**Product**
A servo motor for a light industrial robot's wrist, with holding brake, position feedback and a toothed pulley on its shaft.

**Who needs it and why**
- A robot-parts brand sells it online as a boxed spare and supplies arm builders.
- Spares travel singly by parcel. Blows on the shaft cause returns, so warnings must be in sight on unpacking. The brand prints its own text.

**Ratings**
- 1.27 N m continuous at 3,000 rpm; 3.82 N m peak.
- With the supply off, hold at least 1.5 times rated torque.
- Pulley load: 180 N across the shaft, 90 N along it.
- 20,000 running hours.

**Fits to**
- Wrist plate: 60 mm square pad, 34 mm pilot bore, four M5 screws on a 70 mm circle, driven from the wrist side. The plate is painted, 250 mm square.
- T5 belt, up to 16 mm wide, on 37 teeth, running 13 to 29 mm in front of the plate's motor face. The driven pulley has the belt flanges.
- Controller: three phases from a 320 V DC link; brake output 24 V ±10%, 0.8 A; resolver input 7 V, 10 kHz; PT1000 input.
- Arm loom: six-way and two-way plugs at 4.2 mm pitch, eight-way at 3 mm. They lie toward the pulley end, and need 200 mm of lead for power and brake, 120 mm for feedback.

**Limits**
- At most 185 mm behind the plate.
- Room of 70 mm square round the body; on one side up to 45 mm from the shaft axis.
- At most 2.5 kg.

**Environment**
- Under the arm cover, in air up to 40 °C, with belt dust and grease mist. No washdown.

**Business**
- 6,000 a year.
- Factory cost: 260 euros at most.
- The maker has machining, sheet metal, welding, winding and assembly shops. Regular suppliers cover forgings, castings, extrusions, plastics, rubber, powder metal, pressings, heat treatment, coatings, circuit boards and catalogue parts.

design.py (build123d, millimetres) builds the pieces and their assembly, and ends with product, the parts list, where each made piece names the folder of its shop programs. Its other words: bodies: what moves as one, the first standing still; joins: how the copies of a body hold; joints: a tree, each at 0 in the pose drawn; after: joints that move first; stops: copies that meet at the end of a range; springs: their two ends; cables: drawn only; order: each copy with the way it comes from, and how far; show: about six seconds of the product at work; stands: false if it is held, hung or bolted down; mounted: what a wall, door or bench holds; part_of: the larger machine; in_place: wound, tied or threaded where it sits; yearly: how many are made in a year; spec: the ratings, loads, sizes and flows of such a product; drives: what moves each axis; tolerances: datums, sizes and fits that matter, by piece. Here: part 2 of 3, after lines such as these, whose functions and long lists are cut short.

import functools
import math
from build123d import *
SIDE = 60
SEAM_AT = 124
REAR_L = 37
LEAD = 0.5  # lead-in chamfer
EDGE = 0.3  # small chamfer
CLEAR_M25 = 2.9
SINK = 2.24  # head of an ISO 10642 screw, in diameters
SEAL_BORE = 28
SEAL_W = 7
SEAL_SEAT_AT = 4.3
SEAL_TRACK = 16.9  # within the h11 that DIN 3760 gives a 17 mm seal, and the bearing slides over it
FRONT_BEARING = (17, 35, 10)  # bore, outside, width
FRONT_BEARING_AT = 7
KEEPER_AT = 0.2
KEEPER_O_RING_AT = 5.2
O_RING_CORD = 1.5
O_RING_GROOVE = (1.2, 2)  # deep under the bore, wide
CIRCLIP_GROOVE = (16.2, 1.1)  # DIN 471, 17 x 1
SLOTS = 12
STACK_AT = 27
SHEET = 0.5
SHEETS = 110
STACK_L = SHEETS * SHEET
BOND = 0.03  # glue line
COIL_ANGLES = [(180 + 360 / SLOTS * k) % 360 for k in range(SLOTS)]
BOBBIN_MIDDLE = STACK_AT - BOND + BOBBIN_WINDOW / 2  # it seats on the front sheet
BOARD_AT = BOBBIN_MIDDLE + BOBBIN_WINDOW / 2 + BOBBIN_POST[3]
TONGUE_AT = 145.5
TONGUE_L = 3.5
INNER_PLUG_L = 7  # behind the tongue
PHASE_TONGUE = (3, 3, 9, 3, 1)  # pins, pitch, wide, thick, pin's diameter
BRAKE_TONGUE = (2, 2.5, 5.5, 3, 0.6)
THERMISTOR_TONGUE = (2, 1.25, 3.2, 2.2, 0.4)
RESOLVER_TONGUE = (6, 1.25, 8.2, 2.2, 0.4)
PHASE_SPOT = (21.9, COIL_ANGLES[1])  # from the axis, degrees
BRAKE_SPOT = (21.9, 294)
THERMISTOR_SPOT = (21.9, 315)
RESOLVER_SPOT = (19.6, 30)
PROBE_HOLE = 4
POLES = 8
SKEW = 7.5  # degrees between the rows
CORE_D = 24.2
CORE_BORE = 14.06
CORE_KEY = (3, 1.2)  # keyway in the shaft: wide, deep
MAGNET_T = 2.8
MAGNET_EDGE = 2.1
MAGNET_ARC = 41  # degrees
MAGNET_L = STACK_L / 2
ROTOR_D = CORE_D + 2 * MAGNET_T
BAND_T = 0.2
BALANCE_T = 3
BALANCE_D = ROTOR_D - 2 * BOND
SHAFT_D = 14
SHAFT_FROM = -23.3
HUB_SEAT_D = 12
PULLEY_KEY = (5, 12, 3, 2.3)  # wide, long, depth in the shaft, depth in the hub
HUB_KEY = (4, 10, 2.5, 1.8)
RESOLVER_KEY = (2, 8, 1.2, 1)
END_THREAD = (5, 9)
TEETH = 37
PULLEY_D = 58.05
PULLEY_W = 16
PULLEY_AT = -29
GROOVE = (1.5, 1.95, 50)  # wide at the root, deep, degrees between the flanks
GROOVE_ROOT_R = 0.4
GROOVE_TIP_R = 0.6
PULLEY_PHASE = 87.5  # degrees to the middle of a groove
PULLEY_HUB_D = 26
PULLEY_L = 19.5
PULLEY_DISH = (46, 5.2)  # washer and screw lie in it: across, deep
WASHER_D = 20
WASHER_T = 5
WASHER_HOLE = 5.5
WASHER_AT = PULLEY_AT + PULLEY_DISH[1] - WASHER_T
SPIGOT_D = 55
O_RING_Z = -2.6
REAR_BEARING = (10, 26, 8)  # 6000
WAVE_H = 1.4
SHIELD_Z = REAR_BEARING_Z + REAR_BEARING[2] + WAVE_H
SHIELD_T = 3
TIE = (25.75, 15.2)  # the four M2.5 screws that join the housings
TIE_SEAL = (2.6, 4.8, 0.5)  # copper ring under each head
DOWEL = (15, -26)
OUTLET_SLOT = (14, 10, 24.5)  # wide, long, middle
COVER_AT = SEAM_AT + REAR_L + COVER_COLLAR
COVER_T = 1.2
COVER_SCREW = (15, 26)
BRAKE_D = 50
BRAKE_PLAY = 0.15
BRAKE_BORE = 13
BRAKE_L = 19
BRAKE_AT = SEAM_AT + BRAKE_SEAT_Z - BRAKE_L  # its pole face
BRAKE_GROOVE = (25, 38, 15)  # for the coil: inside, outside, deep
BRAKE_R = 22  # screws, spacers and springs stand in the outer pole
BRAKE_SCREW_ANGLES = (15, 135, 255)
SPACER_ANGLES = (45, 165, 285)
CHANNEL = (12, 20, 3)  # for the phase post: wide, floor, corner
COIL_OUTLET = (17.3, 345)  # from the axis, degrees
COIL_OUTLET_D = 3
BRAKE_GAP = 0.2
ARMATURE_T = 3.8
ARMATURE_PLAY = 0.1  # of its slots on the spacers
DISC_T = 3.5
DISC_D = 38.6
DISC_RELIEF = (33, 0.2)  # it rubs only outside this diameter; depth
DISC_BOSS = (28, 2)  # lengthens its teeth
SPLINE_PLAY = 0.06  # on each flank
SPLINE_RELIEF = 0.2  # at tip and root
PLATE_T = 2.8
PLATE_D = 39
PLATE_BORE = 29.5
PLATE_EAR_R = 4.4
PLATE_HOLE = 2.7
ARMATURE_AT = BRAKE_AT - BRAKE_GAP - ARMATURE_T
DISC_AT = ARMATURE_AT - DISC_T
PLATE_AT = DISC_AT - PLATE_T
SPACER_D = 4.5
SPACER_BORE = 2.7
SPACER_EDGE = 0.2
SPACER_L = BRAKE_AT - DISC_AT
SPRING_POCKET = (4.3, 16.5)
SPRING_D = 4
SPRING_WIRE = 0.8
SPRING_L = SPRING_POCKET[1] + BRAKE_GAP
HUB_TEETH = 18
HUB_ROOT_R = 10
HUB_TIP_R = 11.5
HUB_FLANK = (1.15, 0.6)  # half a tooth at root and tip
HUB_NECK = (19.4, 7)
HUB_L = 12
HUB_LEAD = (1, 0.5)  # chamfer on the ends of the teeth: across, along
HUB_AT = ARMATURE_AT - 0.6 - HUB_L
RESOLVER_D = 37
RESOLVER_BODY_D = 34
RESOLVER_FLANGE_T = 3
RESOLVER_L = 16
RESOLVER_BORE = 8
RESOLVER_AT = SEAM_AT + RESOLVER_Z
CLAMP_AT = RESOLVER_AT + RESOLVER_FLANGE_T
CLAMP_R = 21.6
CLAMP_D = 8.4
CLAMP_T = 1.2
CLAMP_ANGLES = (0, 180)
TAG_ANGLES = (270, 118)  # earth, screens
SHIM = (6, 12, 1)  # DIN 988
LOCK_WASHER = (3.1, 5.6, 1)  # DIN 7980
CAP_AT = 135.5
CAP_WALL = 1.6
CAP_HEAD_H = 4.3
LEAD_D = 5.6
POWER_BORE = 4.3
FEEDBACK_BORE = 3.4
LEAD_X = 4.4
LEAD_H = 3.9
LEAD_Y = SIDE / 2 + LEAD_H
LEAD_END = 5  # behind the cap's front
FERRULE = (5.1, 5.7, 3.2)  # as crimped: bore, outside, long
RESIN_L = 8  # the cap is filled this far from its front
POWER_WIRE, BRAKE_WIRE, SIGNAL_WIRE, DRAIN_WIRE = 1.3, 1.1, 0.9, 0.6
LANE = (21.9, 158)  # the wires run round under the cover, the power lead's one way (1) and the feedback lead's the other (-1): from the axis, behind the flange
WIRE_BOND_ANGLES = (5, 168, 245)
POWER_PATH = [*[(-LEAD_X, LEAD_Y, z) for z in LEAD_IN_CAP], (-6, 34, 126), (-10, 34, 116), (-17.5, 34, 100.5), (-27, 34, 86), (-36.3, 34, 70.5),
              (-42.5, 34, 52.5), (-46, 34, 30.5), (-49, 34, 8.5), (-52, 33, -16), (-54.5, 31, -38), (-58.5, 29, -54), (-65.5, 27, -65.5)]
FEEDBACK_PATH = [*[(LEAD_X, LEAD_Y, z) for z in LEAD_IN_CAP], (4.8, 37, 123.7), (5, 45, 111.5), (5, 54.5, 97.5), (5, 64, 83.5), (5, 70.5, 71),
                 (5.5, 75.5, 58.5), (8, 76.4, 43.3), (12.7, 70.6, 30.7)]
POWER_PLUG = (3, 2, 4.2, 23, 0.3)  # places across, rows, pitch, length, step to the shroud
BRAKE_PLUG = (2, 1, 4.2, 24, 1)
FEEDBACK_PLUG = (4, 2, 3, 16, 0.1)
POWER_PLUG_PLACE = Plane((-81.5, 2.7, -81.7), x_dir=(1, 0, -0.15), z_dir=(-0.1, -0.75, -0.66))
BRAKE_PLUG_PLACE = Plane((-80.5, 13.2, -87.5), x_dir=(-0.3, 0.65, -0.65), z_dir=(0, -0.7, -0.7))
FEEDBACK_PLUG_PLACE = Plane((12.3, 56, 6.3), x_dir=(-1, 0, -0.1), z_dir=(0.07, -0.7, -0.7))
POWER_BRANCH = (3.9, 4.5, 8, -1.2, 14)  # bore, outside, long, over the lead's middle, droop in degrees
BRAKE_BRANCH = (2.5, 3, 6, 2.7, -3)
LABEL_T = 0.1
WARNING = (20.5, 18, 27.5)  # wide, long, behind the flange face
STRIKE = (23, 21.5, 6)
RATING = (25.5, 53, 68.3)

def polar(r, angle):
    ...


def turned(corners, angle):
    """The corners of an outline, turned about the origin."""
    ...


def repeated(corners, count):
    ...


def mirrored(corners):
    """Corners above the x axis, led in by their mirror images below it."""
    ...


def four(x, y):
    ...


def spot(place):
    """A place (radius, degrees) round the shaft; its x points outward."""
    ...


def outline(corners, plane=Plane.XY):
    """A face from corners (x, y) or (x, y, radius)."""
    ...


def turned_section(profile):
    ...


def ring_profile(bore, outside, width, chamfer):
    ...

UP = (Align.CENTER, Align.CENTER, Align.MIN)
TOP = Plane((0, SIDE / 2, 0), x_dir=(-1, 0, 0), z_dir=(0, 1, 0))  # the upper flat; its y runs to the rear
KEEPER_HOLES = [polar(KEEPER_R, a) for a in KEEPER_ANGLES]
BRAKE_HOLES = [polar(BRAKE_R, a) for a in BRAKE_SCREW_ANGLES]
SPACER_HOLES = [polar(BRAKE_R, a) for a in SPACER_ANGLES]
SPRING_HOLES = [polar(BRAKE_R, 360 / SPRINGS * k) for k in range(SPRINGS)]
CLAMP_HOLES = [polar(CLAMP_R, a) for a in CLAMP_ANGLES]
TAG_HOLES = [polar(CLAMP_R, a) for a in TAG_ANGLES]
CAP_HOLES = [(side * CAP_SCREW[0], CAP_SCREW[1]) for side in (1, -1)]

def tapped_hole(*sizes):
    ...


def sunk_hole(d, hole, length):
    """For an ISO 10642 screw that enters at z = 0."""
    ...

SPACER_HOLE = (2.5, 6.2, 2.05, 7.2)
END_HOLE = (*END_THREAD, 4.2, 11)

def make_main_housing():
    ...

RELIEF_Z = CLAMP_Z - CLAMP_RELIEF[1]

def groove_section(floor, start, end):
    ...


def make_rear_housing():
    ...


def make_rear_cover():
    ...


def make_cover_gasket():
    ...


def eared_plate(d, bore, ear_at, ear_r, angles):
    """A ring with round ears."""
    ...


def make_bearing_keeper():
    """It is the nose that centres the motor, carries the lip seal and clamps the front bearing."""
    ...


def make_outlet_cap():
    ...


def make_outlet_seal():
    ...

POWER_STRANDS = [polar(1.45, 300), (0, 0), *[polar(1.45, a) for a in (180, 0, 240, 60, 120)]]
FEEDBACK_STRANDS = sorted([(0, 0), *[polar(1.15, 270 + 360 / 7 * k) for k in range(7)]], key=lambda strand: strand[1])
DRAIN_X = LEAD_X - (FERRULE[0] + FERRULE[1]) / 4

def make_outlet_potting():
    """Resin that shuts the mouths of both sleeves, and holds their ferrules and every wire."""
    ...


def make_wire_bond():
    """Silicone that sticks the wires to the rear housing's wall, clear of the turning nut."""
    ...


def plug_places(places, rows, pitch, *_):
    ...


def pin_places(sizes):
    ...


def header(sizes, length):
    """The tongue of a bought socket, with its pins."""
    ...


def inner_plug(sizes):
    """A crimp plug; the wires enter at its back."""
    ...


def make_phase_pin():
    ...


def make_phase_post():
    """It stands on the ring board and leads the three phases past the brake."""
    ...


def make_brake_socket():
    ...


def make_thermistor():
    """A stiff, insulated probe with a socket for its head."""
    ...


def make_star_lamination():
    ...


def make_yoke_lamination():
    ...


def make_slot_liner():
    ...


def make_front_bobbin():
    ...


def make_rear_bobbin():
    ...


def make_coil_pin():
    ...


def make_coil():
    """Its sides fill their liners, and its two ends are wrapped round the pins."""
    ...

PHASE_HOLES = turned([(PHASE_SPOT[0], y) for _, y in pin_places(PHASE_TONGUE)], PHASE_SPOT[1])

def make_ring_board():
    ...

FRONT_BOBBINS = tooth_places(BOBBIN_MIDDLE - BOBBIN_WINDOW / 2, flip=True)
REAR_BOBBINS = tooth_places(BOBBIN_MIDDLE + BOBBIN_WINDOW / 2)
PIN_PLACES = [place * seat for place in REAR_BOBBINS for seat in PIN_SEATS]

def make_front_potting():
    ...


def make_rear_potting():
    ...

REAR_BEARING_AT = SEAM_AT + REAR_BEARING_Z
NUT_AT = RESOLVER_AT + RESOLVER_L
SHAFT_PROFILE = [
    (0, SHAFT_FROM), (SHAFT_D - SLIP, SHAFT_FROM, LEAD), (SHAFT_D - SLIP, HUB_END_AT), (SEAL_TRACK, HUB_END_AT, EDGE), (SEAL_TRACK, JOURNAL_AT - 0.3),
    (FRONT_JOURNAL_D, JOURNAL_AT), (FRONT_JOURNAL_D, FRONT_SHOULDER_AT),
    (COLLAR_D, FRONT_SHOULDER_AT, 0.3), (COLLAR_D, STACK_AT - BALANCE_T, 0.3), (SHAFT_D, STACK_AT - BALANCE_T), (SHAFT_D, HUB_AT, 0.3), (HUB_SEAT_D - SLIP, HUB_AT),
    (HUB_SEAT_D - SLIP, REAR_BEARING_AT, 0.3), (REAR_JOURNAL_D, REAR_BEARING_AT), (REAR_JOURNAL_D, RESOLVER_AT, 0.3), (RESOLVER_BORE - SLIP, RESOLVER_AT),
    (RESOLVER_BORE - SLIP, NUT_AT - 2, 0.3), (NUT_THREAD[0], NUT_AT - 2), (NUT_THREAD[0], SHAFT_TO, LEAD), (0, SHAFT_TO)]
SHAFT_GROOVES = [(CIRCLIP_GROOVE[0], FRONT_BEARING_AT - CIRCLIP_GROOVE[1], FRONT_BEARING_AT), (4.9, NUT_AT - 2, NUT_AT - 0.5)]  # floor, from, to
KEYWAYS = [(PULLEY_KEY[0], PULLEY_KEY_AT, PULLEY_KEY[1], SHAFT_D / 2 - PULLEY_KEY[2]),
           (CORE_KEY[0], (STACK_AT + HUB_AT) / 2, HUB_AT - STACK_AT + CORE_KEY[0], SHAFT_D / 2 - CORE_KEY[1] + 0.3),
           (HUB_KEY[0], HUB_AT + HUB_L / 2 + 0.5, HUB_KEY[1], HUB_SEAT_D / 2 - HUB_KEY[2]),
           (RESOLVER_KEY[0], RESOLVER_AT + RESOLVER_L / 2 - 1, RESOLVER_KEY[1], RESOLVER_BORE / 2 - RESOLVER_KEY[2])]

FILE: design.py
def make_shaft():
    with BuildPart() as shaft:
        revolve(turned_section(SHAFT_PROFILE), Axis.Z)
        for groove in SHAFT_GROOVES:
            revolve(groove_section(*groove), Axis.Z, mode=Mode.SUBTRACT)
        for wide, middle, long, floor in KEYWAYS:
            with BuildSketch(TOP.offset(floor - SIDE / 2)):
                with Locations((0, middle)):
                    SlotOverall(long, wide, rotation=90)
            extrude(amount=5, mode=Mode.SUBTRACT)
        with Locations(Pos(0, 0, SHAFT_FROM) * Rot(180, 0, 0)):
            add(tapped_hole(*END_HOLE), mode=Mode.SUBTRACT)
    return shaft.part


def make_rotor_lamination():
    """The key tab stands half the skew off a pole, so a sheet that is turned over gives the second row."""
    with BuildPart() as sheet:
        with BuildSketch():
            Circle(CORE_D / 2 - BOND)
            with PolarLocations(CORE_D / 2, POLES, SKEW / 2 + 180 / POLES):
                RectangleRounded(1.1, 0.8, 0.25)  # ribs between the magnets
            Circle(CORE_BORE / 2, mode=Mode.SUBTRACT)
            with Locations((0, KEYWAYS[1][3] + 0.05)):
                RectangleRounded(CORE_KEY[0] - 0.06, 2, 0.25, align=(Align.CENTER, Align.MIN))
        extrude(amount=SHEET)
    return sheet.part


def make_magnet():
    inner, half = CORE_D / 2, MAGNET_ARC / 2
    with BuildPart() as magnet:
        with BuildSketch():
            with BuildLine():
                ThreePointArc(polar(inner, -half), (inner, 0), polar(inner, half))
                Line(polar(inner, half), polar(inner + MAGNET_EDGE, half))
                ThreePointArc(polar(inner + MAGNET_EDGE, half), (inner + MAGNET_T, 0), polar(inner + MAGNET_EDGE, -half))
                Line(polar(inner + MAGNET_EDGE, -half), polar(inner, -half))
            make_face()
        extrude(amount=MAGNET_L)
    return magnet.part


def tube(bore, outside, length):
    with BuildPart() as piece:
        Cylinder(outside / 2, length, align=UP)
        Cylinder(bore / 2, length, align=UP, mode=Mode.SUBTRACT)
    return piece.part


def ring(profile):
    with BuildPart() as piece:
        revolve(turned_section(profile), Axis.Z)
    return piece.part


def make_rotor_band():
    return tube(ROTOR_D, ROTOR_D + 2 * BAND_T, STACK_L + 2 * BALANCE_T - 1)


BALANCE_PROFILE = ring_profile(CORE_BORE, BALANCE_D, BALANCE_T, EDGE)


def make_balance_ring():
    return ring(BALANCE_PROFILE)


PULLEY_PROFILE = [(SHAFT_D, PULLEY_DISH[1]), PULLEY_DISH, (PULLEY_DISH[0], 0), (PULLEY_D, 0, 0.4), (PULLEY_D, PULLEY_W, 0.4), (PULLEY_HUB_D, PULLEY_W),
                  (PULLEY_HUB_D, PULLEY_L, LEAD), (SHAFT_D, PULLEY_L, EDGE)]


def keyway(key, bore):
    """DIN 6885, in a hub."""
    with BuildSketch() as slot:
        Rectangle(key[0], bore / 2 + key[3], align=(Align.CENTER, Align.MIN))
    return slot.sketch


def pulley_teeth():
    root, deep, angle = GROOVE
    with BuildSketch() as teeth:
        Circle(PULLEY_D / 2)
        with PolarLocations(0, TEETH, PULLEY_PHASE):
            add(outline(mirrored([(PULLEY_D / 2 - deep, root / 2, GROOVE_ROOT_R), (PULLEY_D / 2, root / 2 + deep * math.tan(math.radians(angle / 2)))])), mode=Mode.SUBTRACT)
        fillet([v for v in teeth.vertices() if math.hypot(v.X, v.Y) > PULLEY_D / 2 - 0.01], GROOVE_TIP_R)
    return teeth.sketch


def make_pulley():
    with BuildPart() as pulley:
        extrude(pulley_teeth(), PULLEY_L)
        revolve(turned_section(PULLEY_PROFILE), Axis.Z, mode=Mode.INTERSECT)
        extrude(keyway(PULLEY_KEY, SHAFT_D), PULLEY_L, mode=Mode.SUBTRACT)
    return pulley.part


def make_pulley_washer():
    with BuildPart() as washer:
        revolve(turned_section([(0, 0), (WASHER_D, 0, EDGE), (WASHER_D, WASHER_T, EDGE), (0, WASHER_T)]), Axis.Z)
        add(sunk_hole(END_THREAD[0], WASHER_HOLE, WASHER_T), mode=Mode.SUBTRACT)
    return washer.part


# ---------------------------------------------------------------- brake

def spline_teeth(play=0, relief=0):
    """The hub's teeth; with play on their flanks and relief at tip and root, the gaps for them in the friction disc."""
    root, tip = HUB_FLANK
    wider = play - relief * (root - tip) / (HUB_TIP_R - HUB_ROOT_R)
    return repeated(mirrored([(HUB_TIP_R + relief, tip + wider, 0.3), (HUB_ROOT_R + relief, root + wider, 0.3)]), HUB_TEETH)


def hub_lead():
    """What the chamfer takes off the ends of the hub's teeth."""
    across, along = HUB_LEAD
    return ring([(2 * (HUB_TIP_R - across), HUB_L), (2 * (HUB_TIP_R + across), HUB_L), (2 * (HUB_TIP_R + across), HUB_L - 2 * along)])


def make_brake_hub():
    neck_d, neck_l = HUB_NECK
    with BuildPart() as hub:
        extrude(outline(spline_teeth(), Plane.XY.offset(neck_l)), HUB_L - neck_l)
        add(hub_lead(), mode=Mode.SUBTRACT)
        Cylinder(neck_d / 2, neck_l, align=UP)
        revolve(turned_section([(0, 0), (HUB_SEAT_D + 0.6, 0), (HUB_SEAT_D, 0.3), (HUB_SEAT_D, HUB_L), (0, HUB_L)]), Axis.Z, mode=Mode.SUBTRACT)
        extrude(keyway(HUB_KEY, HUB_SEAT_D), HUB_L, mode=Mode.SUBTRACT)
    return hub.part


DISC_SPLINE = spline_teeth(SPLINE_PLAY, SPLINE_RELIEF)


def disc_blank(stock):
    """Its boss funnels the hub's teeth in."""
    (inside, relief), (boss_d, boss_h), bore = DISC_RELIEF, DISC_BOSS, 2 * HUB_ROOT_R
    lining = [(inside - 2 * relief, relief), (inside + 2 * stock, -stock), (DISC_D, -stock)]
    return ring([(bore, LEAD - boss_h), (2 * HUB_TIP_R + 1, -boss_h), (boss_d - 0.2, -boss_h), (boss_d, relief), *lining, *[(d, DISC_T - z) for d, z in reversed(lining)],
                 (bore, DISC_T - relief)])


def make_friction_disc():
    with BuildPart() as disc:
        add(disc_blank(0))
        extrude(outline(DISC_SPLINE), DISC_T, both=True, mode=Mode.SUBTRACT)
    return disc.part


BRAKE_PROFILE = ring_profile(BRAKE_BORE, BRAKE_D - BRAKE_PLAY, BRAKE_L, EDGE)


def channel():
    """The phase post passes the brake in it."""
    wide, floor, corner = CHANNEL
    with BuildSketch() as way:
        with Locations(spot((floor, PHASE_SPOT[1]))):
            RectangleRounded(wide, wide, corner, align=(Align.MIN, Align.CENTER))
    return way.sketch


def make_magnet_body():
    inside, outside, deep = BRAKE_GROOVE
    with BuildPart() as body:
        revolve(turned_section(BRAKE_PROFILE), Axis.Z)
        add(tube(inside, outside, deep), mode=Mode.SUBTRACT)
        with BuildSketch():
            add(channel())
            with Locations(polar(*THERMISTOR_SPOT)):
                Circle(PROBE_HOLE / 2)
            with Locations(polar(*COIL_OUTLET)):
                Circle(COIL_OUTLET_D / 2)
            with Locations(*BRAKE_HOLES):
                Circle(CLEAR_M25 / 2)
        extrude(amount=BRAKE_L, mode=Mode.SUBTRACT)
        with Locations(*SPRING_HOLES):
            Cylinder(SPRING_POCKET[0] / 2, SPRING_POCKET[1], align=UP, mode=Mode.SUBTRACT)
        with Locations(*[Pos(x, y) * Rot(180, 0, 0) for x, y in SPACER_HOLES]):
            add(tapped_hole(*SPACER_HOLE), mode=Mode.SUBTRACT)
    return body.part


def make_brake_coil():
    inside, outside, deep = BRAKE_GROOVE
    return ring(ring_profile(inside + 0.1, outside - 0.1, deep - 0.5, 0.3))


def make_armature():
    with BuildPart() as armature:
        with BuildSketch():
            Circle(BRAKE_D / 2 - 0.5)
            for angles, width in ((SPACER_ANGLES, SPACER_D + ARMATURE_PLAY), (BRAKE_SCREW_ANGLES, 5.2), (THERMISTOR_SPOT[1:], PROBE_HOLE + 0.6)):
                with Locations(*[spot((BRAKE_R + 3, a)) for a in angles]):
                    SlotCenterToCenter(6, width, mode=Mode.SUBTRACT)
            add(channel(), mode=Mode.SUBTRACT)
            Circle(BRAKE_BORE / 2, mode=Mode.SUBTRACT)
        extrude(amount=ARMATURE_T)
    return armature.part


def make_fixed_plate():
    with BuildPart() as plate:
        extrude(eared_plate(PLATE_D, PLATE_BORE, BRAKE_R, PLATE_EAR_R, SPACER_ANGLES), PLATE_T)
        with Locations(*[Rot(0, 0, a) * Pos(BRAKE_R, 0) for a in SPACER_ANGLES]):
            add(sunk_hole(2.5, PLATE_HOLE, PLATE_T), mode=Mode.SUBTRACT)
    return plate.part


SPACER_PROFILE = [(SPACER_BORE, 0), (SPACER_D, 0, SPACER_EDGE), (SPACER_D, SPACER_L, SPACER_EDGE), (SPACER_BORE, SPACER_L)]


def make_brake_spacer():
    return ring(SPACER_PROFILE)


def make_brake_spring():
    return tube(SPRING_D - 2 * SPRING_WIRE, SPRING_D, SPRING_L)


# ---------------------------------------------------------------- resolver

def make_resolver_stator():
    with BuildPart() as stator:
        revolve(turned_section([(20.6, 0), (RESOLVER_D - 0.03, 0, 0.3), (RESOLVER_D - 0.03, RESOLVER_FLANGE_T), (RESOLVER_BODY_D, RESOLVER_FLANGE_T),
                                (RESOLVER_BODY_D, RESOLVER_L, LEAD), (20.6, RESOLVER_L)]), Axis.Z)
        with Locations(Pos(0, 0, TONGUE_AT - RESOLVER_AT) * spot(RESOLVER_SPOT)):
            add(header(RESOLVER_TONGUE, TONGUE_L + 0.5))
        with Locations(Pos(0, 0, RESOLVER_FLANGE_T) * spot(RESOLVER_SPOT)):
            with Locations((RESOLVER_TONGUE[3] / 2, 0)):
                Box(5, RESOLVER_TONGUE[2], 1.3, align=(Align.MAX, Align.CENTER, Align.MIN))  # foot of its socket
    return stator.part


def make_resolver_rotor():
    with BuildPart() as rotor:
        revolve(turned_section([(RESOLVER_BORE, 0, 0.1), (13, 0), (13, 1), (20, 1), (20, 7), (17, 7), (17, 9), (20, 9), (20, RESOLVER_L - 1), (13, RESOLVER_L - 1),
                                (13, RESOLVER_L), (RESOLVER_BORE, RESOLVER_L, 0.1)]), Axis.Z)
        extrude(keyway(RESOLVER_KEY, RESOLVER_BORE), RESOLVER_L, mode=Mode.SUBTRACT)
    return rotor.part


def make_resolver_clamp():
    with BuildPart() as clamp:  # a quarter turn brings the flat inward and frees the resolver
        with BuildSketch() as plan:
            Circle(CLAMP_D / 2)
            with Locations((CLAMP_R - RESOLVER_D / 2 - 0.05, 0)):
                Rectangle(CLAMP_D, CLAMP_D, align=(Align.MIN, Align.CENTER), mode=Mode.SUBTRACT)
            fillet([v for v in plan.vertices() if v.X > 1], 0.8)
            Circle(1.6, mode=Mode.SUBTRACT)
        extrude(amount=CLAMP_T)
    return clamp.part


# ---------------------------------------------------------------- labels

def triangle_label(wide, long):
    with BuildPart() as label:
        extrude(outline([(-wide / 2 - 0.7, 0, 1), (wide / 2 + 0.7, 0, 1), (0, long, 1)]), LABEL_T)
    return label.part


def make_warning_label():
    return triangle_label(*WARNING[:2])


def make_strike_label():
    return triangle_label(*STRIKE[:2])


def make_rating_label():
    with BuildPart() as label:
        with BuildSketch():
            RectangleRounded(*RATING[:2], 1.5, align=(Align.CENTER, Align.MIN))
        extrude(amount=LABEL_T)
    return label.part


# ---------------------------------------------------------------- leads

@functools.cache
def lead_path(power):
    return Edge.make_spline([Vector(p) for p in (POWER_PATH if power else FEEDBACK_PATH)])


def across(path, share):
    """The plane square to a lead, that share of the way along it; its y is up."""
    way = path.tangent_at(share)
    return Plane(path.position_at(share), x_dir=Vector(0, 1, 0).cross(way), z_dir=way)


def sleeve(path, start, end, bore, outside, steps=32, ridge=lambda step, angle: 0):
    """A length of sleeve between two shares of a lead, lofted inside and outside and closed by two rims."""
    places = [across(path, start + (end - start) * k / steps) for k in range(steps + 1)]

    def loop(k, radius):
        points = [places[k].from_local_coords(polar(radius(a), a)) for a in range(0, 360, 18)]
        return Wire([Edge.make_spline(points, periodic=True, parameters=list(range(len(points) + 1)))])

    outer = [loop(k, lambda a: outside / 2 + ridge(k, a)) for k in range(steps + 1)]
    inner = [loop(k, lambda a: bore / 2) for k in range(steps + 1)]
    with BuildPart() as piece:
        add(Solid(Shell([*Shell.make_loft(outer).faces(), *Shell.make_loft(inner).faces(), Face(outer[0], [inner[0]]), Face(outer[-1], [inner[-1]])])))
    return piece.part


def make_power_sleeve():
    return sleeve(lead_path(True), 0, 0.97, POWER_BORE, LEAD_D, 80)


def make_power_shrink_tube():
    return sleeve(lead_path(True), 0.645, 0.98, LEAD_D + 0.04, 6.6, 16)


def make_feedback_sleeve():
    """Its four twisted pairs show through the skin as ridges, which fade at both ends."""
    steps = 80
    ridge = lambda k, angle: 0.25 * min(max(min(k - 4, steps - 5 - k), 0) / 3, 1) * math.cos(math.radians(4 * angle - 80 * k))
    return sleeve(lead_path(False), 0, 0.98, FEEDBACK_BORE, LEAD_D, steps, ridge)


def make_feedback_shrink_tube():
    return sleeve(lead_path(False), 0.925, 1, LEAD_D + 0.04, 6.7, 5)


def branch_place(branch):
    """Where a branch leaves the power lead."""
    *_, over, droop = branch
    return Plane(across(lead_path(True), 1).location * Pos(0, over, 0.7) * Rot(droop, 0, 0))


def make_breakout_boot():
    """It parts the power lead into the phases and the brake's pair."""
    with BuildPart() as boot:
        add(sleeve(lead_path(True), 0.845, 1, 6.64, 7.7, 10))
        with Locations(across(lead_path(True), 1).offset(-0.3)):
            Cone(3.7, 3.5, 1.6, align=UP)
        for branch in (POWER_BRANCH, BRAKE_BRANCH):
            with Locations(branch_place(branch)):
                Cylinder(branch[1] / 2, branch[2], align=UP)
        for branch in (POWER_BRANCH, BRAKE_BRANCH):
            with Locations(branch_place(branch).offset(-2)):
                Cylinder(branch[0] / 2, branch[2] + 3, align=UP, mode=Mode.SUBTRACT)
    return boot.part


def plug(sizes):
    """A keyed plug housing with its crimp contacts; the wires enter at z = 0."""
    places, rows, pitch, length, step = sizes
    wide, high, room = places * pitch + 1, rows * pitch + 1, pitch - 0.7
    with BuildPart() as housing:
        Box(wide, high, length, align=UP)
        with Locations((0, 0, 0.55 * length)):
            Box(wide + 2 * step, high + 2 * step, 0.45 * length, align=UP)  # shroud
        with BuildSketch(Plane.YZ):
            Polygon((high / 2, 0.72 * length), (high / 2 + step + 1.4, 0.72 * length), (high / 2 + step + 1.4, 0.8 * length), (high / 2, length - 0.5), align=None)
        extrude(amount=0.4 * pitch, both=True)  # catch for the mating latch
        with Locations((wide / 2 - 0.9, high / 2, 0), (0.9 - wide / 2, high / 2, 0)):
            Box(1.8, 0.4 * pitch, 0.4 * length, align=UP)  # grip ribs
        with Locations(*plug_places(*sizes)):
            Box(room, room, 4, align=UP, mode=Mode.SUBTRACT)
        with BuildSketch(Plane.XY.offset(length)):
            for k, spot in enumerate(plug_places(*sizes)):
                with Locations(spot):
                    RectangleRounded(room, room, (0.1 + 0.2 * (k % 2)) * room)  # square and rounded places key the plug
                    Rectangle(0.27 * pitch, 0.27 * pitch, mode=Mode.SUBTRACT)
        extrude(amount=-0.4 * length, mode=Mode.SUBTRACT)
    return housing.part


def make_power_plug():
    return plug(POWER_PLUG)


def make_brake_plug():
    return plug(BRAKE_PLUG)


def make_feedback_plug():
    return plug(FEEDBACK_PLUG)


# ---------------------------------------------------------------- standard parts

def screw(d, length, head_h, key, head):
    """head: the corners of the head, from its bearing face up."""
    top = max(z for _, z, *_ in head)
    with BuildPart() as piece:
        revolve(turned_section([(0, -length), (d, -length, 0.12 * d), *head, (0, top)]), Axis.Z)
        with BuildSketch(Plane.XY.offset(top)):
            RegularPolygon(key / 2, 6, major_radius=False)
        extrude(amount=-0.55 * head_h, mode=Mode.SUBTRACT)
    return piece.part


def cap_screw(d, length):
    """ISO 4762"""
    head, key = {2.5: (4.5, 2), 3: (5.5, 2.5)}[d]
    return screw(d, length, d, key, [(d, 0), (head, 0), (head, d, 0.09 * d)])


def sunk_screw(d, length):
    """ISO 10642"""
    return screw(d, length, 0.8 * d, {2.5: 1.5, 3: 2, 5: 3}[d], [(d, (1 - SINK) * d / 2), (SINK * d, 0)])


def make_cap_screw():
    """ISO 7045 M2 x 8"""
    with BuildPart() as piece:
        revolve(turned_section([(0, -8), (2, -8, 0.24), (2, 0), (4, 0), (4, 0.72), (3.4, 1.25), (2.4, 1.6), (0, 1.6)]), Axis.Z)
        with BuildSketch(Plane.XY.offset(1.6)):
            Rectangle(2.1, 0.5)
            Rectangle(0.5, 2.1)
        extrude(amount=-0.95, mode=Mode.SUBTRACT)
    return piece.part


def make_resolver_nut():
    """ISO 4032 M6 x 0.75"""
    with BuildPart() as nut:
        with BuildSketch():
            RegularPolygon(5, 6, major_radius=False)
        extrude(amount=5.2)
        revolve(turned_section([(6, 0), (10, 0), (11.6, 0.62), (11.6, 4.58), (10, 5.2), (6, 5.2)]), Axis.Z, mode=Mode.INTERSECT)
    return nut.part


def make_dowel():
    """ISO 2338 2 x 8"""
    return ring([(0, 0), (2, 0, 0.2), (2, 8, 0.2), (0, 8)])


def bearing_rings(bore, outside, width):
    """Inner ring with its raceway; outer ring with the row of balls and the seals."""
    land, seal, ball = bore + 0.32 * (outside - bore), outside - 0.25 * (outside - bore), 0.14 * (outside - bore)
    with BuildPart() as inner:
        revolve(turned_section([(bore, 0, 0.3), (land, 0), (land, width), (bore, width, 0.3)]), Axis.Z)
        with Locations((0, 0, width / 2)):
            Torus((bore + outside) / 4, ball + 0.02, mode=Mode.SUBTRACT)
    with BuildPart() as outer:
        revolve(turned_section([(land + 0.1, 0.3), (seal, 0.3), (seal, 0), (outside, 0, 0.3), (outside, width, 0.3), (seal, width), (seal, width - 0.3), (land + 0.1, width - 0.3)]), Axis.Z)
        with Locations((0, 0, width / 2)):
            Torus((bore + outside) / 4, ball)
    return inner.part, outer.part


def parallel_key(wide, long, edge):
    """DIN 6885 A"""
    with BuildPart() as key:
        with BuildSketch():
            SlotOverall(long, wide)
        extrude(amount=wide)
        chamfer(key.faces().sort_by(Axis.Z)[0].edges() + key.faces().sort_by(Axis.Z)[-1].edges(), edge)
    return key.part


def make_circlip():
    """DIN 471, 17 x 1"""
    inner, lug, back, hole, wide, gap = CIRCLIP_GROOVE[0] / 2, 3.8, 2.3, 1.7, 3.4, 3.3
    aside = gap / 2 + wide / 2
    with BuildPart() as clip:
        with BuildSketch():
            with Locations((0, 0.2 * back)):
                Circle(inner + 0.8 * back)
            with Locations((-aside, -0.6 * inner), (aside, -0.6 * inner)):
                Rectangle(wide, inner + lug, align=(Align.CENTER, Align.MAX))
            Circle(inner + lug, mode=Mode.INTERSECT)
            Circle(inner, mode=Mode.SUBTRACT)
            Rectangle(gap, inner + 2 * lug, align=(Align.CENTER, Align.MAX), mode=Mode.SUBTRACT)
            down = math.sqrt((inner + lug - hole) ** 2 - aside**2)
            with Locations((-aside, -down), (aside, -down)):
                Circle(hole / 2, mode=Mode.SUBTRACT)
        extrude(amount=1)
    return clip.part


def make_lip_seal():
    """Its lip points out of the motor, and runs in the grease that it is packed with."""
    r, h, w = SEAL_TRACK / 2, (SEAL_BORE - SEAL_TRACK) / 2, SEAL_W
    case = [(0.93, 0), (1, 0.1), (1, 0.9), (0.93, 1), (0.76, 1), (0.72, 0.95), (0.72, 0.28)]
    lip = [(0.3, 0.28), (0.25, 0.42), (0.3, 0.56), (0.3, 0.76), (0.36, 0.8), (0.36, 0.88), (0.3, 0.95), (0.23, 0.95), (0, 0.72), (0.205, 0.28), (0.22, 0)]
    with BuildPart() as seal:
        with BuildSketch(Plane.XZ):
            Polygon(*[(r + a * h, b * w) for a, b in case], *[(r + a * w, b * w) for a, b in lip], align=None)
            with Locations((r + 0.34 * w, 0.66 * w)):
                Circle(0.07 * w)  # garter spring
        revolve(axis=Axis.Z)
    return seal.part


def make_wave_washer():
    thick, wave = 0.3, (WAVE_H - 0.3) / 2
    rims = [Edge.make_spline([(*polar(d / 2, a), wave + wave * math.cos(math.radians(3 * a))) for a in range(0, 360, 10)], periodic=True) for d in (21.4, 25.6)]
    with BuildPart() as washer:
        extrude(Face.make_surface_from_curves(*rims), amount=thick, dir=(0, 0, 1))
    return washer.part


def o_ring(bore):
    """As it lies in its groove, in that bore."""
    with BuildPart() as piece:
        Torus((bore - O_RING_GROOVE[0]) / 2, O_RING_CORD / 2)
    return piece.part


def make_lock_washer():
    _, outside, thick = LOCK_WASHER
    with BuildPart() as washer:
        add(tube(*LOCK_WASHER))
        with Locations(Location((outside / 2, 0, thick / 2), (30, 0, 0))):
            Box(outside / 2, 0.25, 4 * thick, mode=Mode.SUBTRACT)
    return washer.part


TAG = (0.3, 4.5, 6)  # thick, from the screw to the bend, from the bend to the eye


def make_solder_tag():
    thick, bend, eye = TAG
    with BuildPart() as tag:
        with BuildSketch():
            Circle(2.75)
            Rectangle(bend, 3, align=(Align.MIN, Align.CENTER))
            Circle(1.6, mode=Mode.SUBTRACT)
        extrude(amount=thick)
        with BuildSketch(Plane.YZ.offset(bend - thick / 2)):
            Rectangle(3, eye, align=(Align.CENTER, Align.MIN))
            with Locations((0, eye)):
                Circle(1.5)
                Circle(0.7, mode=Mode.SUBTRACT)
        extrude(amount=thick)
    return tag.part


# ---------------------------------------------------------------- assembly

MOTOR = Pos(0, 0, SIDE / 2 + LABEL_T) * Rot(90, 0, 0)
FLIP = Rot(0, 180, 0)
ON_TOP = MOTOR * TOP.location
CAP_PLACE = ON_TOP * Pos(0, CAP_AT)
STACK_MIDDLE = STACK_AT + STACK_L / 2
TAG_AT = SEAM_AT + RELIEF_Z
TIE_AT = SEAM_AT + SHIELD_Z + SHIELD_T
TAG_PLACES = [Pos(0, 0, TAG_AT) * spot((CLAMP_R, a)) * Rot(0, 0, -90) for a in TAG_ANGLES]
FERRULE_Y = CAP_WALL + 0.2


def at(z, x=0, y=0, turn=0):
    return MOTOR * Pos(x, y, z) * Rot(0, 0, turn)


def on_tongue(place):
    return at(TONGUE_AT) * spot(place)


def on_flat(angle, z):
    return MOTOR * Rot(0, 0, angle) * TOP.location * Pos(0, z)


def key_place(seat):
    _, middle, _, floor = seat
    return ON_TOP * Pos(0, middle, floor - SIDE / 2) * Rot(0, 0, 90)


if __name__ == "__main__":
    star, yoke, sheet, liner, coil = make_star_lamination(), make_yoke_lamination(), make_rotor_lamination(), make_slot_liner(), make_coil()
    front_bobbin, rear_bobbin, coil_pin, phase_pin = make_front_bobbin(), make_rear_bobbin(), make_coil_pin(), make_phase_pin()
    tag, lock_washer, ferrule, wire_bond = make_solder_tag(), make_lock_washer(), tube(*FERRULE), make_wire_bond()
    magnet, balance, spacer, spring, clamp = make_magnet(), make_balance_ring(), make_brake_spacer(), make_brake_spring(), make_resolver_clamp()
    warning, strike = make_warning_label(), make_strike_label()
    front_inner, front_outer = bearing_rings(*FRONT_BEARING)
    rear_inner, rear_outer = bearing_rings(*REAR_BEARING)
    tie_screw, brake_screw, short_screw, cover_screw = cap_screw(2.5, 20), cap_screw(2.5, 25), cap_screw(3, 6), cap_screw(2.5, 8)

    keeper_screw, plate_screw, pan_screw, tie_seal = sunk_screw(3, 8), sunk_screw(2.5, 14), make_cap_screw(), tube(*TIE_SEAL)
    assembly = Compound(children=[
        at(0) * make_main_housing(),  # Main housing-1
        at(SEAM_AT) * make_rear_housing(),  # Rear housing-1
        at(SEAM_AT + O_RING_Z) * o_ring(SPIGOT_D),  # Housing O-ring-1
        at(SEAM_AT - 5, *DOWEL) * make_dowel(),  # Dowel-1
        *[at(TIE_AT, *p) * tie_seal for p in four(*TIE)],  # Sealing ring
        *[at(TIE_AT + TIE_SEAL[2], *p) * tie_screw for p in four(*TIE)],  # Tie screw
        at(SEAM_AT + REAR_L) * make_cover_gasket(),  # Cover gasket-1
        at(COVER_AT) * make_rear_cover(),  # Rear cover-1
        *[at(COVER_AT + COVER_T, *p) * cover_screw for p in four(*COVER_SCREW)],  # Cover screw
        at(FRONT_BEARING_AT) * front_outer,  # Front bearing outer-1
        at(FRONT_BEARING_AT) * front_inner,  # Front bearing inner-1
        at(0) * make_bearing_keeper(),  # Bearing keeper-1
        at(KEEPER_O_RING_AT) * o_ring(FRONT_BEARING[1]),  # Keeper O-ring-1
        *[at(KEEPER_AT, *p) * FLIP * keeper_screw for p in KEEPER_HOLES],  # Keeper screw
        at(FRONT_BEARING_AT - 1) * make_circlip(),  # Circlip-1
        at(SEAL_SEAT_AT) * FLIP * make_lip_seal(),  # Lip seal-1
        at(REAR_BEARING_AT) * rear_outer,  # Rear bearing outer-1
        at(REAR_BEARING_AT) * rear_inner,  # Rear bearing inner-1
        at(SEAM_AT + SHIELD_Z - WAVE_H) * make_wave_washer(),  # Wave washer-1
        *[at(STACK_AT + SHEET * k) * star for k in range(SHEETS)],  # Star lamination
        *[at(STACK_AT + SHEET * k) * yoke for k in range(SHEETS)],  # Yoke lamination
        *[MOTOR * place * front_bobbin for place in FRONT_BOBBINS],  # Front bobbin
        *[MOTOR * place * rear_bobbin for place in REAR_BOBBINS],  # Rear bobbin
        *[MOTOR * place * coil_pin for place in PIN_PLACES],  # Coil pin
        *[at(BOBBIN_MIDDLE, turn=a) * Rot(side, 0, 0) * liner for a in COIL_ANGLES for side in (0, 180)],  # Slot liner
        *[at(BOBBIN_MIDDLE, turn=a) * coil for a in COIL_ANGLES],  # Coil
        at(BOARD_AT) * make_ring_board(),  # Ring board-1
        on_tongue(PHASE_SPOT) * make_phase_post(),  # Phase post-1
        *[at(BOARD_AT, *p) * phase_pin for p in PHASE_HOLES],  # Phase pin
        at(0) * make_front_potting(),  # Front potting-1
        at(0) * make_rear_potting(),  # Rear potting-1
        on_tongue(THERMISTOR_SPOT) * make_thermistor(),  # Thermistor-1
        at(0) * make_shaft(),  # Shaft-1
        *[at(z) * balance for z in (STACK_AT - BALANCE_T, STACK_AT + STACK_L)],  # Balance ring
        *[at(STACK_AT + SHEET * k) * (Pos(0, 0, SHEET) * FLIP if k >= SHEETS / 2 else Pos()) * sheet for k in range(SHEETS)],  # Rotor lamination
        *[at(STACK_AT + row * MAGNET_L, turn=360 / POLES * k + SKEW * (0.5 - row)) * magnet for row in (0, 1) for k in range(POLES)],  # Magnet
        at(STACK_AT - BALANCE_T + 0.5) * make_rotor_band(),  # Rotor band-1
        key_place(KEYWAYS[0]) * parallel_key(*PULLEY_KEY[:2], 0.3),  # Pulley key-1
        at(PULLEY_AT) * make_pulley(),  # Pulley-1
        at(WASHER_AT) * make_pulley_washer(),  # Pulley washer-1
        at(WASHER_AT) * FLIP * sunk_screw(5, 12),  # Pulley screw-1
        key_place(KEYWAYS[2]) * parallel_key(*HUB_KEY[:2], 0.2),  # Hub key-1
        at(HUB_AT) * make_brake_hub(),  # Brake hub-1
        at(BRAKE_AT) * make_magnet_body(),  # Magnet body-1
        at(BRAKE_AT + 0.5) * make_brake_coil(),  # Brake coil-1
        *[at(BRAKE_AT - BRAKE_GAP, *p) * spring for p in SPRING_HOLES],  # Brake spring
        at(ARMATURE_AT) * make_armature(),  # Armature-1
        at(DISC_AT) * make_friction_disc(),  # Friction disc-1
        *[at(DISC_AT, *p) * spacer for p in SPACER_HOLES],  # Brake spacer
        at(PLATE_AT) * make_fixed_plate(),  # Fixed plate-1
        *[at(PLATE_AT, *p) * FLIP * plate_screw for p in SPACER_HOLES],  # Plate screw
        *[at(BRAKE_AT, *p) * FLIP * brake_screw for p in BRAKE_HOLES],  # Brake screw
        on_tongue(BRAKE_SPOT) * make_brake_socket(),  # Brake socket-1
        key_place(KEYWAYS[3]) * parallel_key(*RESOLVER_KEY[:2], 0.16),  # Resolver key-1
        at(RESOLVER_AT) * make_resolver_stator(),  # Resolver stator-1
        at(RESOLVER_AT) * make_resolver_rotor(),  # Resolver rotor-1
        at(NUT_AT) * tube(*SHIM),  # Resolver shim-1
        at(NUT_AT + SHIM[2]) * make_resolver_nut(),  # Resolver nut-1
        *[at(CLAMP_AT, *p, a + 90) * clamp for p, a in zip(CLAMP_HOLES, CLAMP_ANGLES)],  # Resolver clamp
        *[at(CLAMP_AT + CLAMP_T, *p) * short_screw for p in CLAMP_HOLES],  # Clamp screw
        *[MOTOR * place * tag for place in TAG_PLACES],  # Earth tag
        *[at(TAG_AT + TAG[0], *p) * lock_washer for p in TAG_HOLES],  # Lock washer
        *[at(TAG_AT + TAG[0] + LOCK_WASHER[2], *p) * short_screw for p in TAG_HOLES],  # Earth screw
        on_tongue(PHASE_SPOT) * inner_plug(PHASE_TONGUE),  # Phase plug-1
        on_tongue(BRAKE_SPOT) * inner_plug(BRAKE_TONGUE),  # Brake coil plug-1
        on_tongue(THERMISTOR_SPOT) * inner_plug(THERMISTOR_TONGUE),  # Thermistor plug-1
        on_tongue(RESOLVER_SPOT) * inner_plug(RESOLVER_TONGUE),  # Resolver plug-1
        *[at(SEAM_AT, turn=a) * wire_bond for a in WIRE_BOND_ANGLES],  # Wire bond
        CAP_PLACE * make_outlet_seal(),  # Outlet seal-1
        CAP_PLACE * make_outlet_cap(),  # Outlet cap-1
        *[CAP_PLACE * Pos(x, FERRULE_Y, LEAD_H) * Rot(-90, 0, 0) * ferrule for x in (LEAD_X, -LEAD_X)],  # Screen ferrule
        CAP_PLACE * make_outlet_potting(),  # Outlet potting-1
        *[CAP_PLACE * Pos(*p, CAP_HEAD_H) * pan_screw for p in CAP_HOLES],  # Cap screw
        MOTOR * make_power_sleeve(),  # Power sleeve-1
        MOTOR * make_power_shrink_tube(),  # Power shrink tube-1
        MOTOR * make_breakout_boot(),  # Breakout boot-1
        MOTOR * make_feedback_sleeve(),  # Feedback sleeve-1
        MOTOR * make_feedback_shrink_tube(),  # Feedback shrink tube-1
        MOTOR * POWER_PLUG_PLACE.location * make_power_plug(),  # Power plug-1
        MOTOR * BRAKE_PLUG_PLACE.location * make_brake_plug(),  # Brake plug-1
        MOTOR * FEEDBACK_PLUG_PLACE.location * make_feedback_plug(),  # Feedback plug-1
        *[on_flat(a, WARNING[2]) * warning for a in (0, 90, 180)],  # Warning label
        *[on_flat(a, STRIKE[2]) * strike for a in (0, 90, 180, 270)],  # Strike label
        on_flat(0, RATING[2]) * make_rating_label(),  # Rating label-1
    ])


# ---------------------------------------------------------------- product

def world(point):
    return [round(v, 3) for v in (MOTOR * Pos(Vector(point))).position]


def way(direction):
    x, y, z = Vector(direction).normalized()
    return [round(v, 4) for v in (x, -z, y)]


def copies(name, count):
    return [f"{name}-{k + 1}" for k in range(count)]


def cable(d, finish, stations):
    return {"d": d, "finish": finish, "through": [["housing", world(p), way(t)] for p, t in stations]}


def wire(d, colour, plug_place, socket, strand, inside, branch=None, in_branch=None):
    """One wire from its socket in a plug, through a branch if it is in the power lead, along its strand of the sleeve, to the stations inside the motor."""
    path = lead_path(branch is not None)
    stations = [(plug_place.from_local_coords((*socket, z)), -plug_place.z_dir) for z in (4, -1)]
    if branch:
        place = branch_place(branch)
        stations += [(place.from_local_coords((*in_branch, z)), -place.z_dir) for z in (branch[2], 0)]
    for k in range(14, -1, -1):
        place = across(path, k / 14 * (0.965 if branch else 1))
        stations.append((place.from_local_coords(strand), -place.z_dir))
    return cable(d, f"{colour} plastic", stations + inside)


DOWNWARD, FORWARD, REARWARD = (0, -1, 0), (0, 0, -1), (0, 0, 1)
SLOT_AT = SEAM_AT + OUTLET_SLOT[2]
COIL_SLACK = (16.4, 23.6, 363, 267)  # the brake coil's leads turn round at both ends of their room: inner and outer radius, degrees of the two turns


def round_shaft(r, angle, z, side):
    return (*polar(r, angle), z), (*polar(side, angle + 90), 0)


def through_slot(side, strand):
    """Straight through the resin in the cap, and down, clear of the slot's side."""
    x, up = -side * LEAD_X - strand[0], strand[1]
    return [((x, LEAD_Y + up, CAP_AT + RESIN_L), REARWARD), ((x + side, SIDE / 2 - 1.5, SLOT_AT + 0.5 + up), (0, -1, 0.3))]


def along_lane(side, strand, end):
    """As far as a little before that angle."""
    sweep = (side * (end - 90)) % 360 - 18
    steps = math.ceil((sweep - 38) / 30)
    r, z = LANE[0] + side * strand[0], LANE[1] + strand[1]
    angles = [90 + side * (38 + (sweep - 38) * k / max(steps, 1)) for k in range(steps + 1)]
    return [*through_slot(side, strand), *[round_shaft(r, a, z, side) for a in angles]]


def to_plug(side, strand, place, sizes, pin):
    x, y = turned([(place[0], pin_places(sizes)[pin][1])], place[1])[0]
    back = TONGUE_AT + INNER_PLUG_L
    return [*along_lane(side, strand, math.degrees(math.atan2(y, x))), ((x, y, back), FORWARD), ((x, y, back - 2), FORWARD)]


def tag_eye(k):
    return (TAG_PLACES[k] * Pos(TAG[1], 0, TAG[2])).position, (*polar(1, TAG_ANGLES[k] + 90), 0)


def drain_wire(side):
    """From under a lead's ferrule, which is crimped on its turned-back braid, to the screens' tag."""
    x = -side * DRAIN_X
    in_resin = [((x, LEAD_Y, CAP_AT + y), REARWARD) for y in (LEAD_END, RESIN_L)]
    return cable(DRAIN_WIRE, "tinned", [*in_resin, ((x, SIDE / 2 - 2, SLOT_AT - 2), DOWNWARD), tag_eye(1)])


def coil_lead(pin, colour):
    """From the brake's coil to its socket, which it reaches while the rear housing is still off; its slack lies in the shut room between magnet body and shield."""
    r, angle = COIL_OUTLET[0], COIL_OUTLET[1] + 4 * (pin - 0.5)
    end = turned([(BRAKE_SPOT[0], pin_places(BRAKE_TONGUE)[pin][1])], BRAKE_SPOT[1])[0]
    (inner, outer, first, last), level = COIL_SLACK, SEAM_AT + 5.3 - 1.3 * pin
    slack = [((*polar(inner + 0.6, first - 7), level - 0.8), (*polar(1, first + 70), 0.4)),
             ((*polar((inner + outer) / 2, first), level), (*polar(1, first), 0)), round_shaft(outer, first - 9.5, level, -1),
             round_shaft(inner + 1.5, THERMISTOR_SPOT[1], level, -1), round_shaft(inner, last + 13, level, -1),
             ((*polar((inner + outer) / 2, last), level), (*polar(1, last), 0)), round_shaft(outer, last + 9.5, level, 1)]
    return cable(BRAKE_WIRE, f"{colour} plastic", [*[((*polar(r, angle), BRAKE_AT + z), REARWARD) for z in (BRAKE_GROOVE[2], BRAKE_L)],
                                                   *slack, ((*end, SEAM_AT + SHIELD_Z), REARWARD)])


# The controller is not part of the motor; it gives all three supplies, and its stop circuit cuts the first two.
# Phases: inverter on a 320 V DC link, 2.8 A rated and 8.5 A peak; power plug (13 A a contact), violet, blue and brown
#   0.5 mm2 wires, phase plug (10 A), phase post, ring board, four coils in series a phase, star point on the board.
# Earth: power plug, green wire, a tag of its own on the rear housing.
# Screens: both braids by their ferrules and drain wires to the second tag; the black wire takes that to the power plug.
# Brake: 24 V DC, 0.58 A from the controller's brake output, which has the varistor; brake plug, red and black wires, brake coil plug, socket, coil.
# Resolver: 7 V at 10 kHz, 50 mA from the converter board, sine and cosine back to it; feedback plug, three pairs, resolver plug.
# Thermistor: 1 mA from the same board; feedback plug, fourth pair, thermistor plug.
# All wires are insulated with ETFE, for 150 C.
POWER_SOCKETS, BRAKE_SOCKETS, FEEDBACK_SOCKETS = (plug_places(*p) for p in (POWER_PLUG, BRAKE_PLUG, FEEDBACK_PLUG))
POWER_CORES = (("#6a3d8f", 1), ("#1f66b5", 3), ("#8f6660", 5), ("#3f9a62", 4), ("black", 0))  # colour, place in the plug
POWER_WAYS = [*[to_plug(1, POWER_STRANDS[k], PHASE_SPOT, PHASE_TONGUE, k) for k in range(3)], [*along_lane(1, POWER_STRANDS[3], TAG_ANGLES[0] - 28), tag_eye(0)],
              [through_slot(1, POWER_STRANDS[4])[0], ((-2.6, SIDE / 2 - 2, SLOT_AT - 1), DOWNWARD), tag_eye(1)]]
BRAKE_COLOURS = ("#c0281e", "black")
FEEDBACK_COLOURS = ("#d8281e", "#e8501e", "#d8281e", "black", "#e8501e", "#d8281e", "#d8281e", "#e8501e")
FEEDBACK_ENDS = [*[(RESOLVER_SPOT, RESOLVER_TONGUE, k) for k in range(5, -1, -1)], *[(THERMISTOR_SPOT, THERMISTOR_TONGUE, k) for k in (1, 0)]]
CABLES = [
    *[wire(POWER_WIRE, colour, POWER_PLUG_PLACE, POWER_SOCKETS[place], POWER_STRANDS[k], POWER_WAYS[k], POWER_BRANCH, polar(1.15, 90 + 72 * k))
      for k, (colour, place) in enumerate(POWER_CORES)],
    *[wire(BRAKE_WIRE, colour, BRAKE_PLUG_PLACE, BRAKE_SOCKETS[k], strand, to_plug(1, strand, BRAKE_SPOT, BRAKE_TONGUE, k), BRAKE_BRANCH, polar(0.57, 180 * k))
      for k, (colour, strand) in enumerate(zip(BRAKE_COLOURS, POWER_STRANDS[5:]))],
    *[wire(SIGNAL_WIRE, colour, FEEDBACK_PLUG_PLACE, socket, strand, to_plug(-1, strand, *end))
      for colour, socket, strand, end in zip(FEEDBACK_COLOURS, FEEDBACK_SOCKETS, FEEDBACK_STRANDS, FEEDBACK_ENDS)],
    *[drain_wire(side) for side in (1, -1)],
    *[coil_lead(k, colour) for k, colour in enumerate(BRAKE_COLOURS)],
]


def made(name, material, finish, **more):
    return {name: {"folder": name.lower().replace(" ", "_"), "material": material, "finish": finish, **more}}


def bought(name, what, material=None, finish=None, grams=None, **more):
    return {name: {"bought": what, **{k: v for k, v in (("material", material), ("finish", finish), ("grams", grams)) if v}, **more}}


def put(names, direction, travel, **more):
    return {"put": [names] if isinstance(names, str) else names, "from": direction, "travel": travel, **more}


def chain(names, how):
    return [[a, b, how] for a, b in zip(names, names[1:])]


STARS, YOKES, CORE = (copies(f"{name} lamination", SHEETS) for name in ("Star", "Yoke", "Rotor"))
FRONT_ENDS, REAR_ENDS, COILS = (copies(name, SLOTS) for name in ("Front bobbin", "Rear bobbin", "Coil"))
LINERS, PINS, PHASE_PINS = copies("Slot liner", 2 * SLOTS), copies("Coil pin", 2 * SLOTS), copies("Phase pin", 3)
PACKS = (CORE[:SHEETS // 2], CORE[SHEETS // 2:])
SLEEVES, FERRULES = ["Power sleeve-1", "Feedback sleeve-1"], copies("Screen ferrule", 2)
LATCHED = {"Phase plug-1": "Phase post-1", "Brake coil plug-1": "Brake socket-1", "Thermistor plug-1": "Thermistor-1", "Resolver plug-1": "Resolver stator-1"}
MAGNETS = copies("Magnet", 2 * POLES)
WIRE_BONDS = copies("Wire bond", len(WIRE_BOND_ANGLES))
FRONT, REAR, ABOVE = way(FORWARD), way(REARWARD), way((0, 1, 0))
outward = lambda angle: way((*polar(1, angle), 0))
RESOLVER = "frameless resolver size 15, 37 x 16, bore 8 with keyway, 7 V 10 kHz"
RESIN = "epoxy potting resin, filled, 1.2 W/m K, class H"


def stacked(group, sheets):
    """A pack of laminations, bonded in its own fixture."""
    return {"group": group, "steps": [{"put": sheets[:1]}, *[put(name, REAR, 3) for name in sheets[1:]]]}


def wound_tooth(k):
    """Bobbin ends and liners stand on the winder's mandrel; the liners' flaps are shut after winding, and the whole slides on its tooth."""
    pair = slice(2 * k, 2 * k + 2)
    steps = [{"put": PINS[pair]}, put(REAR_ENDS[k], FRONT, 5), put(LINERS[pair], FRONT, 5), put(FRONT_ENDS[k], FRONT, 5), {"put": [COILS[k]], "in_place": "wound"}]
    return [{"group": f"tooth {k + 1}", "steps": steps}, put(f"@tooth {k + 1}", outward(COIL_ANGLES[k]), 15)]


product = {
    "name": "Robot wrist servo motor with toothed pulley",
    "yearly": 6000,
    "part_of": "industrial robot wrist",
    "stands": False,
    "mounted": ["Main housing-1"],
    "pieces": {
        **made("Main housing", "aluminium A380", "aluminium"),
        **made("Rear housing", "aluminium A380", "cast aluminium"),
        **made("Rear cover", "aluminium 5052-H32", "bright aluminium"),
        **made("Cover gasket", "foam", "black rubber"),  # closed-cell silicone foam
        **made("Bearing keeper", "aluminium 6061-T6", "aluminium"),
        **made("Outlet cap", "PBT-GF30 V0", "black plastic"),
        **made("Outlet seal", "rubber FKM", "black rubber"),
        **made("Star lamination", "electrical steel M400-50A", "steel"),
        **made("Yoke lamination", "electrical steel M400-50A", "steel"),
        **made("Rotor lamination", "electrical steel M400-50A", "steel"),
        **made("Front bobbin", "PPS-GF40", "#8a6f4a plastic"),
        **made("Rear bobbin", "PPS-GF40", "#8a6f4a plastic"),
        **made("Slot liner", "PET", "white plastic", flexible=True),  # class F film, faced with aramid paper
        **made("Phase post", "PPS-GF40", "#8a6f4a plastic"),
        **made("Phase pin", "brass C260", "tinned"),
        **made("Ring board", "FR4", "green"),
        **made("Shaft", "steel C45", "steel"),
        **made("Balance ring", "brass C360", "brass"),
        **made("Pulley", "sintered steel", "steel"),
        **made("Pulley washer", "free-cutting steel 11SMnPb30", "zinc steel"),
        **made("Brake hub", "sintered steel", "blackened steel"),
        **made("Friction disc", "bakelite", "black plastic"),  # brake lining: phenolic resin with aramid and mineral filler, friction 0.3 at least
        **made("Magnet body", "mild steel S235", "zinc steel"),
        **made("Armature", "steel DC01", "zinc steel"),
        **made("Fixed plate", "steel DC01", "zinc steel"),
        **made("Brake spacer", "free-cutting steel 11SMnPb30", "steel"),
        **made("Brake spring", "spring steel", "steel"),
        **made("Resolver clamp", "stainless spring steel 301", "bright steel"),
        **made("Warning label", "PET", "#e3c13c plastic"),
        **made("Strike label", "PET", "#e3c13c plastic"),
        **made("Rating label", "PET", "#d5d6d3 plastic"),
        **bought("Coil", "enamelled copper wire 0.56 mm, grade 2, class H, 46 turns", "copper", "copper", 15),
        **bought("Coil pin", "terminal pin 0.8 x 7.5, tinned", "brass, tinned", "tinned", 0.03),
        **bought("Front potting", RESIN, "epoxy", "#2a2a2a plastic", 25),
        **bought("Rear potting", RESIN, "epoxy", "#2a2a2a plastic", 14),
        **bought("Outlet potting", RESIN, "epoxy", "#2a2a2a plastic", 1.3),
        **bought("Wire bond", "silicone adhesive, neutral cure, non-slump, 200 C", "silicone adhesive", "white rubber", 0.1),
        **bought("Magnet", "neodymium arc magnet N48SH, 9.9 x 2.8 x 27.5", "neodymium", "nickel", 5.1),
        **bought("Rotor band", "aramid tape with epoxy, 0.2 mm", "aramid", "#c9a227 plastic", 1.4),
        **bought("Thermistor", "thermistor probe PT1000, 3.2 mm, reinforced insulation 4 kV, with socket", "epoxy", "#3050a0 plastic", 0.8),
        **bought("Brake coil", "potted magnet coil 24 V 14 W, class H, 37.9 x 25.1 x 14.5", "copper", "copper", 50),
        **bought("Resolver stator", RESOLVER, "steel", "steel", 50),
        **bought("Resolver rotor", RESOLVER, "steel", "steel", 22),
        # Both bearings have C3 clearance, FKM seals and a polyurea grease for 150 C
        **bought("Front bearing outer", "BEARING 6003"),
        **bought("Front bearing inner", "BEARING 6003"),
        **bought("Rear bearing outer", "BEARING 6000"),
        **bought("Rear bearing inner", "BEARING 6000"),
        **bought("Wave washer", "wave spring washer for bearing 6000, 25.6 x 21.4 x 0.3, 40 N", "spring steel", "bright steel", 0.365, flexible=True),
        **bought("Circlip", "shaft circlip DIN 471 17 x 1, groove 16.2 x 1.1", "spring steel", "blackened spring steel", 0.833),
        **bought("Lip seal", "rotary shaft seal 17 x 28 x 7, type A, FKM, grease-packed", "rubber FKM", "brown rubber", 6),
        **bought("Housing O-ring", "ORING 52x1.5", "rubber FKM"),
        **bought("Keeper O-ring", "ORING 32x1.5", "rubber FKM"),
        **bought("Sealing ring", "flat sealing ring 2.6 x 4.8 x 0.5, copper, for M2.5", "copper", "copper", 0.06),
        **bought("Pulley key", "parallel key DIN6885 A 5 x 5 x 12, steel C45", "steel C45", "bright steel", 2.14),
        **bought("Hub key", "parallel key DIN6885 A 4 x 4 x 10, steel C45", "steel C45", "bright steel", 1.15),
        **bought("Resolver key", "parallel key DIN6885 A 2 x 2 x 8, steel C45", "steel C45", "bright steel", 0.24),
        **bought("Dowel", "ISO2338 2x8"),
        # All screws but the earth screws go in with thread locker; "joins" names it only for the threads that turn with the shaft
        **bought("Tie screw", "ISO4762 M2.5x20", finish="blackened steel"),
        **bought("Brake screw", "ISO4762 M2.5x25", finish="blackened steel"),
        **bought("Keeper screw", "ISO10642 M3x8", finish="blackened steel"),
        **bought("Clamp screw", "ISO4762 M3x6", finish="blackened steel"),
        **bought("Earth screw", "ISO4762 M3x6"),
        **bought("Cover screw", "ISO4762 M2.5x8", finish="blackened steel"),
        **bought("Plate screw", "ISO10642 M2.5x14"),
        **bought("Cap screw", "ISO7045 M2x8", finish="blackened steel"),
        **bought("Pulley screw", "ISO10642 M5x12"),
        **bought("Resolver nut", "ISO4032 M6x0.75"),
        **bought("Resolver shim", "shim ring 6 x 12 x 1, steel, DIN 988", "steel strip, cold rolled", "steel", 0.666),
        **bought("Lock washer", "spring lock washer M3, DIN 7980, square section, 3.1 x 5.6 x 1", "zinc steel", "zinc steel", 0.102),
        **bought("Earth tag", "solder tag M3, tail bent up 90 deg", "brass, tinned", "tinned", 0.105),
        # The sleeves are heat-resistant cross-linked polyolefin over a braid, and are drawn over the wires; tubes and boot, which hang clear of the housing, are plain polyolefin
        **bought("Power sleeve", "screened cable sleeve 5.6 mm, 150 C", "rubber", "black plastic", 5),
        **bought("Feedback sleeve", "screened cable sleeve 5.6 mm, 150 C", "rubber", "black plastic", 3),
        **bought("Power shrink tube", "glue-lined heat-shrink tube 9.5 mm", "rubber", "black rubber", 0.9),
        **bought("Breakout boot", "glue-lined heat-shrink breakout boot, 2 legs", "rubber", "black rubber", 0.8),
        **bought("Feedback shrink tube", "glue-lined heat-shrink tube 9.5 mm", "rubber", "grey plastic", 0.2),
        **bought("Power plug", "crimp plug, 6 places, 4.2 mm pitch, 600 V 13 A", "PA6", "white plastic", 3.5),
        **bought("Brake plug", "crimp plug, 2 places, 4.2 mm pitch, 600 V 13 A", "PA6", "white plastic", 1.4),
        **bought("Feedback plug", "crimp plug, 8 places, 3 mm pitch, 250 V 5 A", "PA6", "black plastic", 2),
        **bought("Screen ferrule", "screen crimp ferrule for 5.6 mm cable", "copper, tinned", "tinned", 0.15),
        **bought("Phase plug", "latching crimp plug, 3 places, 3 mm pitch, 600 V 10 A, 150 C", "PA46", "white plastic", 0.7),
        **bought("Brake coil plug", "latching crimp plug, 2 places, 2.5 mm pitch, 250 V 3 A, 150 C", "PA46", "white plastic", 0.4),
        **bought("Brake socket", "crimp socket, 2 places, 2.5 mm pitch, 250 V 3 A, 150 C", "PA46", "white plastic", 0.3),
        **bought("Thermistor plug", "latching crimp plug, 2 places, 1.25 mm pitch, 50 V 1 A, 150 C", "PA46", "white plastic", 0.2),
        **bought("Resolver plug", "latching crimp plug, 6 places, 1.25 mm pitch, 50 V 1 A, 150 C", "PA46", "white plastic", 0.4),
    },
